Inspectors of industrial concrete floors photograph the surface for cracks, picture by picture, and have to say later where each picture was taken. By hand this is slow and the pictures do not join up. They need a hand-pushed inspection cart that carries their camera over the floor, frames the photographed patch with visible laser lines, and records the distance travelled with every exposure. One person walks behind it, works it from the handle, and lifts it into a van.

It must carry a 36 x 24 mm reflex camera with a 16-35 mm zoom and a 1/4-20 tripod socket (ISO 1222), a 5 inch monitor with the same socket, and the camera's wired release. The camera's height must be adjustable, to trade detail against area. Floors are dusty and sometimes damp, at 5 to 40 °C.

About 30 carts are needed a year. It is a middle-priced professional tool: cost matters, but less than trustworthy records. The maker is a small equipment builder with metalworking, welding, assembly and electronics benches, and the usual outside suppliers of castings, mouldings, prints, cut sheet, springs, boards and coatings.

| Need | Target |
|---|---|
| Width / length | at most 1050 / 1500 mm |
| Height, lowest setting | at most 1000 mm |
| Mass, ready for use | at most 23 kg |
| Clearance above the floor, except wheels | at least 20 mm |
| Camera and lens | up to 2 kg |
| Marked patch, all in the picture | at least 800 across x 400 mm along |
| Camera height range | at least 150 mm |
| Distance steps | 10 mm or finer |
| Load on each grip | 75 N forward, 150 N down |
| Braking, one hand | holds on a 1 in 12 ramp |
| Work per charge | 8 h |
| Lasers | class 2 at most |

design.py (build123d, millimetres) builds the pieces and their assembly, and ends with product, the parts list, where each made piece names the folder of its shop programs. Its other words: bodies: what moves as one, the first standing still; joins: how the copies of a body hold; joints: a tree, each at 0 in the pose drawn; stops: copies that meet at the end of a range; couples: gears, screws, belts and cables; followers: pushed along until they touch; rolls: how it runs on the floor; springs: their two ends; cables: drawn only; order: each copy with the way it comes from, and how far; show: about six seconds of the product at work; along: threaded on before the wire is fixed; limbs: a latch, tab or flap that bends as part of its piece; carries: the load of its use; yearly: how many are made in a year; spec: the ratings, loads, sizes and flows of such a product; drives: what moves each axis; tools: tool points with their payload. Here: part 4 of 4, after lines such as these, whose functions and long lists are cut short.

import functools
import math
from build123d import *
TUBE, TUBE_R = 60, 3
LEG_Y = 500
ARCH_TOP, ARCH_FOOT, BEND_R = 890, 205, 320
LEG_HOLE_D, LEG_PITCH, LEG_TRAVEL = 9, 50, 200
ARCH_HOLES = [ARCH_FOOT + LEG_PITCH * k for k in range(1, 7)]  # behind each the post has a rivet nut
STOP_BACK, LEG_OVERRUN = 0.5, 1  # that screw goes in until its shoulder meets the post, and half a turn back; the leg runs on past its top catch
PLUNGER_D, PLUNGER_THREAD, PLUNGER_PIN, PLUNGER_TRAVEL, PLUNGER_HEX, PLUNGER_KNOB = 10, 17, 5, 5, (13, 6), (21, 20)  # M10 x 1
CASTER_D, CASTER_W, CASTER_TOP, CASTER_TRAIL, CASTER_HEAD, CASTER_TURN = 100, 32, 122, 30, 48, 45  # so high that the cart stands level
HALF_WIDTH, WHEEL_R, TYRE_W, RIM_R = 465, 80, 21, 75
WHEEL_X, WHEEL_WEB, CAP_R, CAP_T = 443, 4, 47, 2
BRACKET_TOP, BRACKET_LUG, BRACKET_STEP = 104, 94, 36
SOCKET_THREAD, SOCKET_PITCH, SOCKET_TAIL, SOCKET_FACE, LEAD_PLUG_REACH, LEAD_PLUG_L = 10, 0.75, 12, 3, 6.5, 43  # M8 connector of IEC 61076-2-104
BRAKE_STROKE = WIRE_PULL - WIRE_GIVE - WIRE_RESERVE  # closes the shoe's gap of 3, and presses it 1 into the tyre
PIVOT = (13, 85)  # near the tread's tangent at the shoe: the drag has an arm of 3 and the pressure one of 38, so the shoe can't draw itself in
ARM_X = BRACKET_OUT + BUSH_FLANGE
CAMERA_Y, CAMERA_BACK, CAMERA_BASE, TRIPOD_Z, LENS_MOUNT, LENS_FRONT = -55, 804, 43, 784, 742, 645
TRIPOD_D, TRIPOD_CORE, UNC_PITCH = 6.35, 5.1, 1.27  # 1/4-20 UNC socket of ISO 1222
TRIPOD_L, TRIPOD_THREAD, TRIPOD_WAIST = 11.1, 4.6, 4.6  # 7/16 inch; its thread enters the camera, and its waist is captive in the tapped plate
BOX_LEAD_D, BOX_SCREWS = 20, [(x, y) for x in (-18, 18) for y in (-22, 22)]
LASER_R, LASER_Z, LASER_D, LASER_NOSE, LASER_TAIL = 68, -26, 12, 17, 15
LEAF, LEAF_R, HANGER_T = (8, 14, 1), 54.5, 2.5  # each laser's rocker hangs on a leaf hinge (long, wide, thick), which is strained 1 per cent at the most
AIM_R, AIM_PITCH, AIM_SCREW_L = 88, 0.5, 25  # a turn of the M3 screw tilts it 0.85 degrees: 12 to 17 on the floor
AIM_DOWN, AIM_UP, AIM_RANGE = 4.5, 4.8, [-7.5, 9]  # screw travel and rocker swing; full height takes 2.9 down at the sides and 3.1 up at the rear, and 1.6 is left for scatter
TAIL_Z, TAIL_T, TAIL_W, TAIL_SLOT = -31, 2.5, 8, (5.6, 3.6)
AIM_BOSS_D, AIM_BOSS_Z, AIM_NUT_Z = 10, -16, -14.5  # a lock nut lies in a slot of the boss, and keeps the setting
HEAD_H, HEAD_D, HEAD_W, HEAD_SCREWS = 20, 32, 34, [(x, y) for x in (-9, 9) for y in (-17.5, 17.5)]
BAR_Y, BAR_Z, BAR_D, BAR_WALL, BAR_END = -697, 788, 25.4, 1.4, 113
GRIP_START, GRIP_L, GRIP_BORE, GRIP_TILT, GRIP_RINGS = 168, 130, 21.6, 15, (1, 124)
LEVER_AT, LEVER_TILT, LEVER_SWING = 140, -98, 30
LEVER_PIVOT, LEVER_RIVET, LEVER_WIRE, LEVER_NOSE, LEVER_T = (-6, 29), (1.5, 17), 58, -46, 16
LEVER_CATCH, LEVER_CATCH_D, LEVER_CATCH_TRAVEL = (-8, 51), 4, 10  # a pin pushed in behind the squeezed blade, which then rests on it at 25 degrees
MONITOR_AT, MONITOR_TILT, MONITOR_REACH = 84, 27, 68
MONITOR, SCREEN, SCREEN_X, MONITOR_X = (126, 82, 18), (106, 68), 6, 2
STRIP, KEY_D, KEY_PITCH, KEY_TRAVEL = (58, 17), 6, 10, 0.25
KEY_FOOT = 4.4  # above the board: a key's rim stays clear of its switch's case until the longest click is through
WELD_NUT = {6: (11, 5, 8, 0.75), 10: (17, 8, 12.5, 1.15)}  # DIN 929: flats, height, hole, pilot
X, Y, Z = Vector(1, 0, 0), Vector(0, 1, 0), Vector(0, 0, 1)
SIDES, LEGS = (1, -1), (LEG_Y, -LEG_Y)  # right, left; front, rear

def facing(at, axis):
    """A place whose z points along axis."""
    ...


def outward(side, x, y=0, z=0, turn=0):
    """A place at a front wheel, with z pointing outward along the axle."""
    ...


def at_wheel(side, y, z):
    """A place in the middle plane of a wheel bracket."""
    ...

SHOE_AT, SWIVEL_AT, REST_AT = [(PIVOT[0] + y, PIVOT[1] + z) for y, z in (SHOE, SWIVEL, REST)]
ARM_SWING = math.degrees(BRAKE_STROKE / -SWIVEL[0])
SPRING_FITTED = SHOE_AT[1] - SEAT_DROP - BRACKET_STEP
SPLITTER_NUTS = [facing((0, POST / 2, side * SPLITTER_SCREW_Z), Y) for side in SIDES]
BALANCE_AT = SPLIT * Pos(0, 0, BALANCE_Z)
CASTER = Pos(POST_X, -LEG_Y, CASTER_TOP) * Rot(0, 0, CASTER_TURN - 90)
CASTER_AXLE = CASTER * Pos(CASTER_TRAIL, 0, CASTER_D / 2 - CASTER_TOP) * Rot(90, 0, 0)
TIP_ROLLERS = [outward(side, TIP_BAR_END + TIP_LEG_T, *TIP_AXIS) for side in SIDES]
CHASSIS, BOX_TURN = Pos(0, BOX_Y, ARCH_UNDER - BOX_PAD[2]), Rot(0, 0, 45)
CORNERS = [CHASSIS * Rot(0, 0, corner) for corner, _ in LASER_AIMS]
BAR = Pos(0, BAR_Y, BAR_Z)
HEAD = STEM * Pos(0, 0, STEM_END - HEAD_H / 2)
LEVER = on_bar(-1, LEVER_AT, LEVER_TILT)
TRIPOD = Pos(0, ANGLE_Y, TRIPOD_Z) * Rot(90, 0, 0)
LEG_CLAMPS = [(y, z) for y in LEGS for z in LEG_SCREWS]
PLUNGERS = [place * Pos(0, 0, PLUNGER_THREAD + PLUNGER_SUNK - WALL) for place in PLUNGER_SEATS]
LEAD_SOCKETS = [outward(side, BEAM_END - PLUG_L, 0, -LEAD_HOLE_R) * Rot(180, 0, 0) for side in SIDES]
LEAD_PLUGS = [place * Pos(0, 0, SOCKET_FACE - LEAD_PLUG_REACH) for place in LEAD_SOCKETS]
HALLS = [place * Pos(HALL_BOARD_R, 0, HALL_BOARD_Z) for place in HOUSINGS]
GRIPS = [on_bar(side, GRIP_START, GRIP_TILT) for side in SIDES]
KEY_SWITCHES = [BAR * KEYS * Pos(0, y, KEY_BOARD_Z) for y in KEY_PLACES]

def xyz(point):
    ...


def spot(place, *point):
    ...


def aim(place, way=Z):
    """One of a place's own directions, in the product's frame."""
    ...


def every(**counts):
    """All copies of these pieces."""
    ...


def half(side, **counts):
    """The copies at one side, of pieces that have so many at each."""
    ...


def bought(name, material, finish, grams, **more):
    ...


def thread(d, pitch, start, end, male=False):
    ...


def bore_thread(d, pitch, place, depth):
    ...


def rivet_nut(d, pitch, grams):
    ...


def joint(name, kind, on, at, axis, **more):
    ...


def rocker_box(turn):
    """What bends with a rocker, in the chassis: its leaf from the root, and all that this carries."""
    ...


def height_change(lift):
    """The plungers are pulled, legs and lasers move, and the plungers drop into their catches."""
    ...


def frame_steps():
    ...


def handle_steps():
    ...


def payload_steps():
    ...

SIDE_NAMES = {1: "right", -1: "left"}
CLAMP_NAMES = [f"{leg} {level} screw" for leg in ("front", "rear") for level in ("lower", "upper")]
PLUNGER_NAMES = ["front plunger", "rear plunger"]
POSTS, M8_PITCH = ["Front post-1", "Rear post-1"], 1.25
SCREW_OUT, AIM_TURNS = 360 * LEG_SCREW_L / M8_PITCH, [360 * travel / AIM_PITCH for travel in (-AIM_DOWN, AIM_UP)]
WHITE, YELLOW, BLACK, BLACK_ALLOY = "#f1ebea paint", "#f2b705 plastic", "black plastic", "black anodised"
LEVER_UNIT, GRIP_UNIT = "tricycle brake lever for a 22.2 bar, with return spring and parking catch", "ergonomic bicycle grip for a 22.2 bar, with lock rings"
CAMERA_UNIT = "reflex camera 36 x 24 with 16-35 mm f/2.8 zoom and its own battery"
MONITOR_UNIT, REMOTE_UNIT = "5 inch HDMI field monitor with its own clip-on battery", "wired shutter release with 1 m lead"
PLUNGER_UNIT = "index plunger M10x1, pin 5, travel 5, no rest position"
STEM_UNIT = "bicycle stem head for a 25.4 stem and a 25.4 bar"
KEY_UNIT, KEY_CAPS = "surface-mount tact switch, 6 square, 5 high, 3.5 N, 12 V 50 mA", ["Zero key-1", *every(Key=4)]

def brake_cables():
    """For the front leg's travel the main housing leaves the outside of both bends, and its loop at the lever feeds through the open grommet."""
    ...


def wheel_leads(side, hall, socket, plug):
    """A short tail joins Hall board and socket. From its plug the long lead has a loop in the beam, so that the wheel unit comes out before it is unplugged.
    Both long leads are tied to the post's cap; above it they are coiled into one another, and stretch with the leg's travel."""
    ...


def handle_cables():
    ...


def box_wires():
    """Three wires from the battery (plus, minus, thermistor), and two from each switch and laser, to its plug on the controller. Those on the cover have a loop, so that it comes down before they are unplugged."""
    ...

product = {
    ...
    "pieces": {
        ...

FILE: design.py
        "Plunger weld nut": bought("hexagon weld nut M10 x 1, DIN 929", "mild steel", WHITE, 11, threads=[thread(PLUNGER_D, 1, (0, 0, 0), (0, 0, WELD_NUT[PLUNGER_D][1]))]),
        "Plunger body": bought(PLUNGER_UNIT, "zinc steel", "zinc steel", 10, threads=[thread(PLUNGER_D, 1, (0, 0, -1), (0, 0, -PLUNGER_THREAD), True)]),
        "Plunger pin": bought(PLUNGER_UNIT, "steel pin, blackened, with a pa6 knob", "black", 10),
        "Lead socket": bought("circular connector M8 A, 4 pins, panel, front mount, 30 V, 3 A", "brass, nickel plated", "nickel", 6.3, threads=[
            thread(SOCKET_THREAD, SOCKET_PITCH, (0, 0, 0), (0, 0, -SOCKET_TAIL), True), thread(8, 1, (0, 0, SOCKET_FACE), (0, 0, -4))]),
        "Lead plug": bought("circular cable plug M8 A, 4 pins, straight, 30 V, 3 A", "pa66", BLACK, 6, threads=[thread(8, 1, (0, 0, LEAD_PLUG_REACH), (0, 0, 0), True)]),
        "Barrel adjuster": bought("brake cable adjuster M6 with lock nut", "brass", "chrome", 6, threads=[thread(6, 1, (0, 0, 0), (0, 0, -10), True)]),
        "Lever body": bought(LEVER_UNIT, "aluminium", BLACK_ALLOY, 65, threads=[
            thread(5, 0.8, (1, -19.5, 9.25), (1, -19.5, -4)), bore_thread(6, 1, facing((LEVER_NOSE, LEVER_WIRE, 0), -X), 14)]),
        "Lever pivot": bought(LEVER_UNIT, "stainless steel", "stainless steel", 3.8),
        "Lever rivet": bought(LEVER_UNIT, "stainless steel", "stainless steel", 1.7),
        "Lever blade": bought(LEVER_UNIT, "aluminium", BLACK_ALLOY, 35),
        "Lever catch": bought(LEVER_UNIT, "stainless steel", "stainless steel", 3.8),
        "Camera": bought(CAMERA_UNIT, "magnesium", BLACK, 890, threads=[bore_thread(TRIPOD_D, UNC_PITCH, facing((0, -CAMERA_BASE, TRIPOD_Z - CAMERA_BACK), -Y), 6.5)]),
        "Lens": bought(CAMERA_UNIT, "PC", BLACK, 790),
        "Tripod screw": bought("captive knurled tripod screw 1/4-20 x 7/16, waisted", "stainless steel", "blackened steel", 12, threads=[
            thread(TRIPOD_D, UNC_PITCH, (0, 0, TRIPOD_THREAD - TRIPOD_L), (0, 0, -TRIPOD_L), True)]),
        "Line laser": bought("red line laser module 12 x 32, 650 nm, 70 degree fan, class 2, 5 V 30 mA", "brass", "brass", 12),
        "Battery": bought("lithium-ion battery pack 7.4 V 6 Ah with protection board and thermistor 10 k, three-wire lead", "PVC", "blue plastic", 220),
        "Battery strap": bought("hook-and-loop strap 12 wide", "fabric", "black fabric", 3),
        "Main switch": bought("rectangular rocker switch 15 x 10.5, cut-out 13.5 x 8.5, 1-pole, 3 A", "pa66", BLACK, 1.9),
        "Laser switch": bought("rectangular rocker switch 15 x 10.5, cut-out 13.5 x 8.5, 1-pole, 3 A", "pa66", BLACK, 1.9),
        "Charging plug": bought("four-pole M8 cable socket, 30 V 3 A, moulded on its lead", "PVC", BLACK, 6),
        "Stem head": bought(STEM_UNIT, "aluminium", BLACK_ALLOY, 70, threads=[
            bore_thread(5, 0.8, BAR.inverse() * HEAD * facing((-23, 0.75, 0), -Y), 6.25), *[thread(5, 0.8, (x, y, 0.5), (x, y, 8)) for x, y in HEAD_SCREWS]]),
        "Stem face plate": bought(STEM_UNIT, "aluminium", BLACK_ALLOY, 15),
        "Collar lock screw": bought("knurled thumb screw M5 x 10, red anodised head", "aluminium", "#b0202a paint", 3, threads=[thread(5, 0.8, (0, 0, 0), (0, 0, -10), True)]),
        "Grip": bought(GRIP_UNIT, "rubber", "black rubber", 70),
        "Grip ring": bought(GRIP_UNIT, "aluminium", "grey paint", 3),
        "Monitor mount": bought("ball head with 25.4 bar clamp and 1/4-20 stud", "aluminium", BLACK_ALLOY, 70, threads=[
            thread(TRIPOD_D, UNC_PITCH, (0, MONITOR_REACH, 0), (0, MONITOR_REACH + 4.5, 0), True), bore_thread(4, 0.7, facing((0, 0.75, -BAR_D / 2 - 8.5), -Y), 5.75)]),
        "Monitor": bought(MONITOR_UNIT, "ABS", BLACK, 300, threads=[bore_thread(TRIPOD_D, UNC_PITCH, facing((-SCREEN_X, -MONITOR[1] / 2, -MONITOR[2] / 2), -Y), 6.5)]),
        "Monitor screen": bought(MONITOR_UNIT, "glass", "#a8ffe0 paint", 20),
        "Video plug": bought("HDMI plug, moulded on its lead", "PVC", BLACK, 6),
        "Shutter remote": bought(REMOTE_UNIT, "ABS", BLACK, 35),
        "Shutter button": bought(REMOTE_UNIT, "ABS", "light grey plastic", 1),
        "Remote tie": bought("nylon cable tie, 2.5 wide, 160 long", "PA6", "grey plastic", 0.4),
        **{name: bought("nylon cable tie, 2.5 wide, 100 long", "PA6", BLACK, 0.2) for name in ("Lead tie", "Stop tie", "Cap tie", "Loop tie")},
        "Stem plug": bought("ribbed end plug for round tube 25 with a wall of 1 to 2.5", "LDPE", BLACK, 2.9),
        "Rivet nut": rivet_nut(4, 0.7, 1.1),
        "Leg rivet nut": rivet_nut(8, M8_PITCH, 5.33),
        "Meter display": bought("LCD module 44 x 20, 8 digits, I2C, 5 V 1 mA", "glass", "#8a9088 paint", 8),
        "Key switch": bought(KEY_UNIT, "pa6", BLACK, 0.25),
        "Key switch button": bought(KEY_UNIT, "pom", "grey plastic", 0.03),
        **{name: {"bought": size, "finish": "zinc steel"} for size, names in {
            "ISO4762 M8x20": ["Leg screw"], "ISO4762 M8x80": ["Clamp bolt"], "ISO4762 M6x35": ["Shoe screw", "Stem bolt"], "ISO4762 M5x35": ["Plug screw"],
            "ISO4762 M5x25": ["Lever screw", "Collar bolt"], "ISO4762 M5x14": ["Face plate screw", "Head pinch screw"],
            "ISO4762 M4x20": ["Cradle screw"], "ISO4762 M4x12": ["Monitor mount screw"], "ISO4762 M4x6": ["Spring guide screw"], "ISO4762 M3x25": ["Aiming screw"],
            "ISO7380 M6x20": ["Rest screw"], "ISO7380 M5x10": ["Beam screw"], "ISO7380 M4x16": ["Chassis screw", "Splitter screw", "Oblong screw"],
            "ISO7380 M4x10": ["Wheel screw", "Housing screw"], "ISO7380 M4x8": ["Guard screw"], "DIN6799 5": ["Swivel clip"],
            "TAPPING 2.2x6.5": ["Hall board screw", "Lid screw", "Key board screw"], "TAPPING 2.9x9.5": ["Controller screw", "Cover screw", "Ring screw"],
            "TAPPING 2.9x13": ["Mount screw"], "TAPPING 2.9x19": ["Meter screw", "Splitter lid screw"],
            "ISO7089 M8": ["Leg washer", "Clamp washer"], "ISO7040 M8": ["Axle nut"], "ISO7040 M6": ["Stem nut"], "ISO7040 M5": ["Collar nut"],
            "ISO10511 M4": ["Cradle nut"], "ISO10511 M3": ["Aiming nut"], "DIN315 M8": ["Wing nut"], "ISO4035 M10x1": ["Plunger lock nut"]}.items() for name in names},
    },
    "bodies": {
        "front axle": ["Crossbeam-1", "Front post-1"],
        "arch": ["Membrane grommet-3", "Barrel adjuster-3", *every(
            Arch=1, Weld_nut=2, Leg_stop_screw=2, Plunger_weld_nut=2, Plunger_lock_nut=2, Plunger_body=2, Open_grommet=2,
            Lever_body=1, Lever_pivot=1, Lever_rivet=1, Lever_screw=1, Clamp_strap=1, Clamp_sleeve=2, Clamp_washer=2, Clamp_bolt=2, Wing_nut=2, Camera_plate=1, Camera_pad=1,
            Camera_pin=1, Tripod_screw=1, Camera=1, Lens=1, Laser_chassis=1, Chassis_screw=4,
            Rivet_nut=4, Lead_tie=1, Stop_tie=1, Loop_tie=1, Stem_plug=1, Line_laser=4, Ring_screw=4, Aiming_nut=4, Aiming_spring=4,
            Controller_board=1, Controller_screw=4, Laser_cover=1, Cover_screw=2, Battery=1, Battery_strap=1, Main_switch=1, Laser_switch=1, Charging_plug=1,
            Stem_stub=1, Stem=1, Stem_bolt=2, Stem_nut=2, Stem_head=1, Head_pinch_screw=1, Stem_face_plate=1, Face_plate_screw=4, Handlebar=1, Grip_tube=2, Bar_collar=2,
            Collar_bolt=4, Collar_nut=4, Collar_lock_screw=2, Grip=2, Grip_ring=4, Monitor_mount=1, Monitor_mount_screw=1, Monitor=1, Monitor_screen=1,
            Video_plug=1, Remote_cradle=1, Cradle_screw=1, Cradle_nut=1, Shutter_remote=1, Shutter_button=1, Remote_tie=1, Meter_mount=1, Mount_cap=1, Mount_screw=2,
            Right_meter_shell=1, Left_meter_shell=1, Meter_screw=4, Meter_display=1, Key_strip=1, Key_board=1, Key_board_screw=2, Key_switch=5)],
        "rear leg": ["Rear post-1", "Caster plate-1", "Caster head-1", "Post cap-2", *every(Tip_bar=1, Tip_leg=2, Tip_roller_screw=2), *every(Leg_rivet_nut=2 * len(ARCH_HOLES))[len(ARCH_HOLES):]],
        "caster swivel": ["Caster fork-1"],
        "caster wheel": ["Caster wheel-1", "Caster tread-1"],
        **{f"{word} tip roller": half(side, Tip_roller=1) for side, word in SIDE_NAMES.items()},
        **{f"{word} wheel": half(side, Hub=1, Bearing_outer_ring=2, Encoder_magnet_ring=1, Wheel=1, Wheel_screw=3, Tyre=1, Wheel_cap=1) for side, word in SIDE_NAMES.items()},
        "brake lever": ["Lever blade-1"],
        "lever catch": ["Lever catch-1"],
        "balance bar": ["Balance bar-1", "Pinch screw-3"],
        **{f"key {k}": [cap, f"Key switch button-{k}"] for k, cap in enumerate(KEY_CAPS, 1)},
        **{f"{word} brake arm": half(side, Brake_arm=1, Arm_bush=1, Brake_shoe=1, Spring_seat=1, Shoe_screw=1, Wire_swivel=1, Swivel_clip=1, Pinch_screw=1)
           for side, word in SIDE_NAMES.items()},
        **{name: [f"Leg screw-{k}", f"Leg washer-{k}"] for k, name in enumerate(CLAMP_NAMES, 1)},
        **{name: [copy] for name, copy in zip(PLUNGER_NAMES, every(Plunger_pin=2))},
        **{f"aiming screw {k}": [copy] for k, copy in enumerate(every(Aiming_screw=4), 1)},
    },
    # Every machine screw without a lock nut, and the caster's stem, takes medium thread locker; leg and aiming screws, wing nuts and thumb screws stay dry.
    "joins": [
        ["Front post-1", "Crossbeam-1", "weld"], ["Caster plate-1", "Rear post-1", "weld"], ["Tip bar-1", "Rear post-1", "weld"], *[[copy, "Tip bar-1", "weld"] for copy in every(Tip_leg=2)], ["Stem stub-1", "Arch-1", "weld"],
        *[[copy, "Arch-1", "weld"] for copy in every(Weld_nut=2, Plunger_weld_nut=2)],
        *[[f"Leg rivet nut-{k + 1}", POSTS[k // len(ARCH_HOLES)], "stake"] for k in range(2 * len(ARCH_HOLES))],
        *[[copy, post, "snap"] for copy, post in zip(every(Post_cap=2), POSTS)], ["Cap tie-1", "Post cap-1", "tie"],
        *[[copy, "Crossbeam-1", "snap"] for copy in every(Membrane_grommet=2)],
        *[[copy, "Arch-1", "snap"] for copy in ("Membrane grommet-3", *every(Open_grommet=2))],
        # A tyre's rib drops into the rim's groove, and rubber-toughened cyanoacrylate bonds its 99 cm2. Gasket and felt are self-adhesive.
        *[[copy, *half(side, **{on: 1}), how] for side in SIDES for name, count, on, how in (
            ("Bearing_outer_ring", 2, "Hub", "press"), ("Encoder_magnet_ring", 1, "Hub", "glue"), ("Tyre", 1, "Wheel", "glue"), ("Wheel_cap", 1, "Wheel", "snap"),
            ("Lid_gasket", 1, "Housing_lid", "glue"), ("Felt_seal", 1, "Housing_lid", "glue"),
            ("Arm_bush", 1, "Brake_arm", "press"), ("Swivel_clip", 1, "Wire_swivel", "snap"), ("Bar_collar", 1, "Grip_tube", "clamp"), ("Grip", 1, "Grip_tube", "press"))
          for copy in half(side, **{name: count})],
        *[[copy, "Handlebar-1", "clamp"] for copy in ("Bar collar-1", "Bar collar-2", "Stem head-1", "Monitor mount-1")],
        ["Stem head-1", "Stem-1", "clamp"], ["Meter mount-1", "Stem-1", "clamp"], ["Lever body-1", "Grip tube-2", "clamp"], ["Remote cradle-1", "Grip tube-1", "clamp"],
        ["Remote tie-1", "Shutter remote-1", "tie"], ["Remote tie-1", "Remote cradle-1", "tie"], ["Lead tie-1", "Laser chassis-1", "tie"],
        ["Video plug-1", "Monitor-1", "press"],  # plugged in, and held by the socket's springs
        ["Stem plug-1", "Stem-1", "press"],
        *[[f"Rivet nut-{k}", tube, "stake"] for k, tube in enumerate(["Arch-1"] * len(BOX_SCREWS) + [POSTS[0]] * len(SPLITTER_NUTS) + ["Crossbeam-1"], 1)],
        *[[copy, "Laser chassis-1", "clamp"] for copy in every(Line_laser=4)],
        ["Camera pad-1", "Camera plate-1", "glue"],
        ["Battery strap-1", "Battery-1", "tie"], ["Battery strap-1", "Laser cover-1", "tie"], ["Main switch-1", "Laser cover-1", "snap"], ["Laser switch-1", "Laser cover-1", "snap"],
        *[[copy, "Key board-1", "solder"] for copy in every(Key_switch=5)],
    ],
    "joints": [
        *[joint(f"{word} wheel", "hinge", "front axle", outward(side, WHEEL_X), X) for side, word in SIDE_NAMES.items()],
        # One leg at a time: its screws come out, one hand pulls its plunger and the other moves the arch to the next catch. Both legs are set to the same hole.
        {**joint("front leg", "slide", "front axle", (0, LEG_Y, ARCH_FOOT), Z, range=[0, LEG_TRAVEL + LEG_OVERRUN], holds_by=["Arch-1", POSTS[0]],
                 after={**{name: SCREW_OUT for name in CLAMP_NAMES[:2]}, PLUNGER_NAMES[0]: PLUNGER_TRAVEL}), "moves": "arch"},
        joint("rear leg", "slide", "arch", (0, -LEG_Y, ARCH_FOOT), -Z, range=[0, LEG_TRAVEL + LEG_OVERRUN], holds_by=["Arch-1", POSTS[1]],
              after={"front leg": LEG_TRAVEL, **{name: SCREW_OUT for name in CLAMP_NAMES}, **{name: PLUNGER_TRAVEL for name in PLUNGER_NAMES}}),
        *[joint(name, "slide", "arch", place, Y, range=[0, PLUNGER_TRAVEL], holds_by="hand") for name, place in zip(PLUNGER_NAMES, PLUNGERS)],
        joint("caster swivel", "hinge", "rear leg", CASTER, Z),
        joint("caster wheel", "hinge", "caster swivel", CASTER_AXLE, aim(CASTER_AXLE)),
        *[joint(f"{word} tip roller", "hinge", "rear leg", place, X) for word, place in zip(SIDE_NAMES.values(), TIP_ROLLERS)],
        joint("brake lever", "hinge", "arch", spot(LEVER, *LEVER_PIVOT, 0), aim(LEVER, -Z), range=[0, LEVER_SWING], holds_by="hand"),
        # Pushed in while the lever is squeezed; the blade then rests on it, and a second squeeze lets its spring push it out.
        joint("lever catch", "slide", "arch", spot(LEVER, *LEVER_CATCH, LEVER_T / 2), aim(LEVER, -Z), range=[0, LEVER_CATCH_TRAVEL], holds_by="hand", after={"brake lever": LEVER_SWING}),
        joint("balance bar", "slide", "front axle", BALANCE_AT, Z, range=[0, BRAKE_STROKE]),  # it runs level, as with both brakes set alike; it can rock 20 degrees each way
        *[joint(f"{word} brake arm", "hinge", "front axle", outward(side, ARM_X, *PIVOT), -X, range=[0, ARM_SWING]) for side, word in SIDE_NAMES.items()],
        *[joint(f"key {k}", "slide", "arch", spot(place, 0, 0, KEY_FOOT), aim(place, -Z), range=[0, KEY_TRAVEL], holds_by="hand") for k, place in enumerate(KEY_SWITCHES, 1)],
        # At another height a lower screw goes into the nut that then lies behind the arch's first hole.
        *[joint(name, "screw", body, (TUBE / 2, y, z), X, range=[0, SCREW_OUT], pitch=M8_PITCH, comes_out=True)
          for name, body, (y, z) in zip(CLAMP_NAMES, ("front axle", "front axle", "rear leg", "rear leg"), LEG_CLAMPS)],
        *[joint(f"aiming screw {k}", "screw", "arch", spot(place, AIM_R, 0, AIM_BOSS_Z), Z, range=AIM_TURNS, pitch=AIM_PITCH) for k, place in enumerate(CORNERS, 1)],
    ],
    # A spring holds each rocker's tail on the head of its aiming screw. The slit ring is set once, for the line's direction.
    "limbs": [{"name": f"rocker {k}", "of": "Laser chassis-1", "box": rocker_box(CHASSIS.inverse() * place), "at": xyz(spot(place, LEAF_R, 0, LASER_Z)), "axis": xyz(aim(place, -Y)),
               "range": AIM_RANGE, "with": [f"Line laser-{k}", f"Ring screw-{k}"]} for k, place in enumerate(CORNERS, 1)],
    "followers": [{"joint": f"rocker {k}", "between": [f"rocker {k}", copy], "toward": -1} for k, copy in enumerate(every(Aiming_screw=4), 1)],
    "stops": [{"joint": "brake lever", "at": 0, "between": ["Lever blade-1", "Lever body-1"]},
              *[{"joint": leg, "at": at, "between": [screw, post]} for leg, screw, post in zip(("front leg", "rear leg"), every(Leg_stop_screw=2), POSTS) for at in (0, LEG_TRAVEL + LEG_OVERRUN)],
              *[{"joint": f"aiming screw {k}", "at": at, "between": [screw, piece]} for k, screw in enumerate(every(Aiming_screw=4), 1)
                for at, piece in zip(AIM_TURNS, ("Laser cover-1", "Laser chassis-1"))],
              *[{"joint": f"{word} brake arm", "at": at, "between": half(side, **pair)} for side, word in SIDE_NAMES.items()
                for at, pair in ((0, {"Brake_arm": 1, "Rest_screw": 1}), (ARM_SWING, {"Brake_shoe": 1, "Tyre": 1}))]],
    "couples": [{"follows": "balance bar", "drive": "brake lever", "ratio": BRAKE_STROKE / LEVER_SWING, "cable": True},
                *[{"follows": f"{word} brake arm", "drive": "balance bar", "ratio": ARM_SWING / BRAKE_STROKE, "cable": True} for word in SIDE_NAMES.values()]],
    "springs": [*[{"copy": half(side, Return_spring=1)[0], "from": ["front axle", xyz(at_wheel(side, SHOE_AT[0], BRACKET_STEP))],
                   "to": [f"{word} brake arm", xyz(at_wheel(side, SHOE_AT[0], BRACKET_STEP + SPRING_FITTED))]} for side, word in SIDE_NAMES.items()],
                *[{"copy": f"Aiming spring-{k}", "from": ["arch", xyz(spot(place, AIM_R, 0, AIM_BOSS_Z))], "to": [f"rocker {k}", xyz(spot(place, AIM_R, 0, TAIL_Z + TAIL_T))]}
                  for k, place in enumerate(CORNERS, 1)]],
    "rolls": {"along": [0, 1, 0], "wheels": [["right wheel", "Tyre-1"], ["left wheel", "Tyre-2"], ["caster wheel", "Caster tread-1"]]},
    # Pack 7.4 V 6 Ah -> 2 A fuse -> main switch -> diode -> 5 V regulator on the controller, 0.17 A in all. There are no motors and no stop button.
    # Lasers: 4 x 30 mA from 5 V through the laser switch and one MOSFET, two wires each. Wheel sensors: 5 V through a resettable fuse each, ground and two channels, by the wheel leads.
    # Meter: 5 V, ground, key ladder and I2C, by the wrapped lead. Camera and monitor run on their own batteries.
    # Trigger lead: half and full press through two optocouplers; its branch to the flash socket reports every exposure, also those of the remote.
    # Rear lead: 15 V 1 A from a mains adapter, and the log's serial port. The controller's two-cell charger gives 1 A up to 8.38 V through the fuse, and only
    # from 0 to 40 C, which it reads from the pack's thermistor on the third wire.
    # Remote and trigger lead share the release socket by a Y plug; nipples, ferrules and small plugs are not drawn
    "cables": [*brake_cables(), *[lead for wheel in zip(SIDES, HALLS, LEAD_SOCKETS, LEAD_PLUGS) for lead in wheel_leads(*wheel)], *handle_cables(), *box_wires()],
    "order": [*frame_steps(), *handle_steps(), *payload_steps()],
    "show": [{"move": {"caster swivel": -CASTER_TURN}, "seconds": 0.6}, {"light": True, "seconds": 0.3}, {"move": {"roll": 350}, "seconds": 1},
             {"move": {"brake lever": LEVER_SWING}, "seconds": 0.4}, {"move": {"brake lever": 0}, "seconds": 0.3}, {"move": {"roll": 700}, "seconds": 1},
             {"move": {name: SCREW_OUT for name in CLAMP_NAMES}, "seconds": 0.4},
             *[step for lift in (LEG_TRAVEL, 0) for step in height_change(lift)],
             {"move": {name: 0 for name in CLAMP_NAMES}, "seconds": 0.4}],
    "drives": [],  # it is pushed by hand
    "tools": [{"on": "Camera plate-1", "at": xyz(TRIPOD), "payload_kg": 2}],
    "carries": [{"on": ["Camera plate-1"], "newtons": 20}],
    "spec": {"grams": 21500, "size": [2 * HALF_WIDTH, None, None], "volts": 7.4, "watts": 1.3, "run_hours": 8,
             "loads": [{"on": f"Grip tube-{k}", "newtons": newtons, "way": way, "at": xyz(spot(place, GRIP_L / 2, 0, 0))}  # pushing, and leaning on the bar
                       for k, place in enumerate(GRIPS, 1) for newtons, way in ((75, [0, 1, 0]), (150, [0, 0, -1]))]},
}
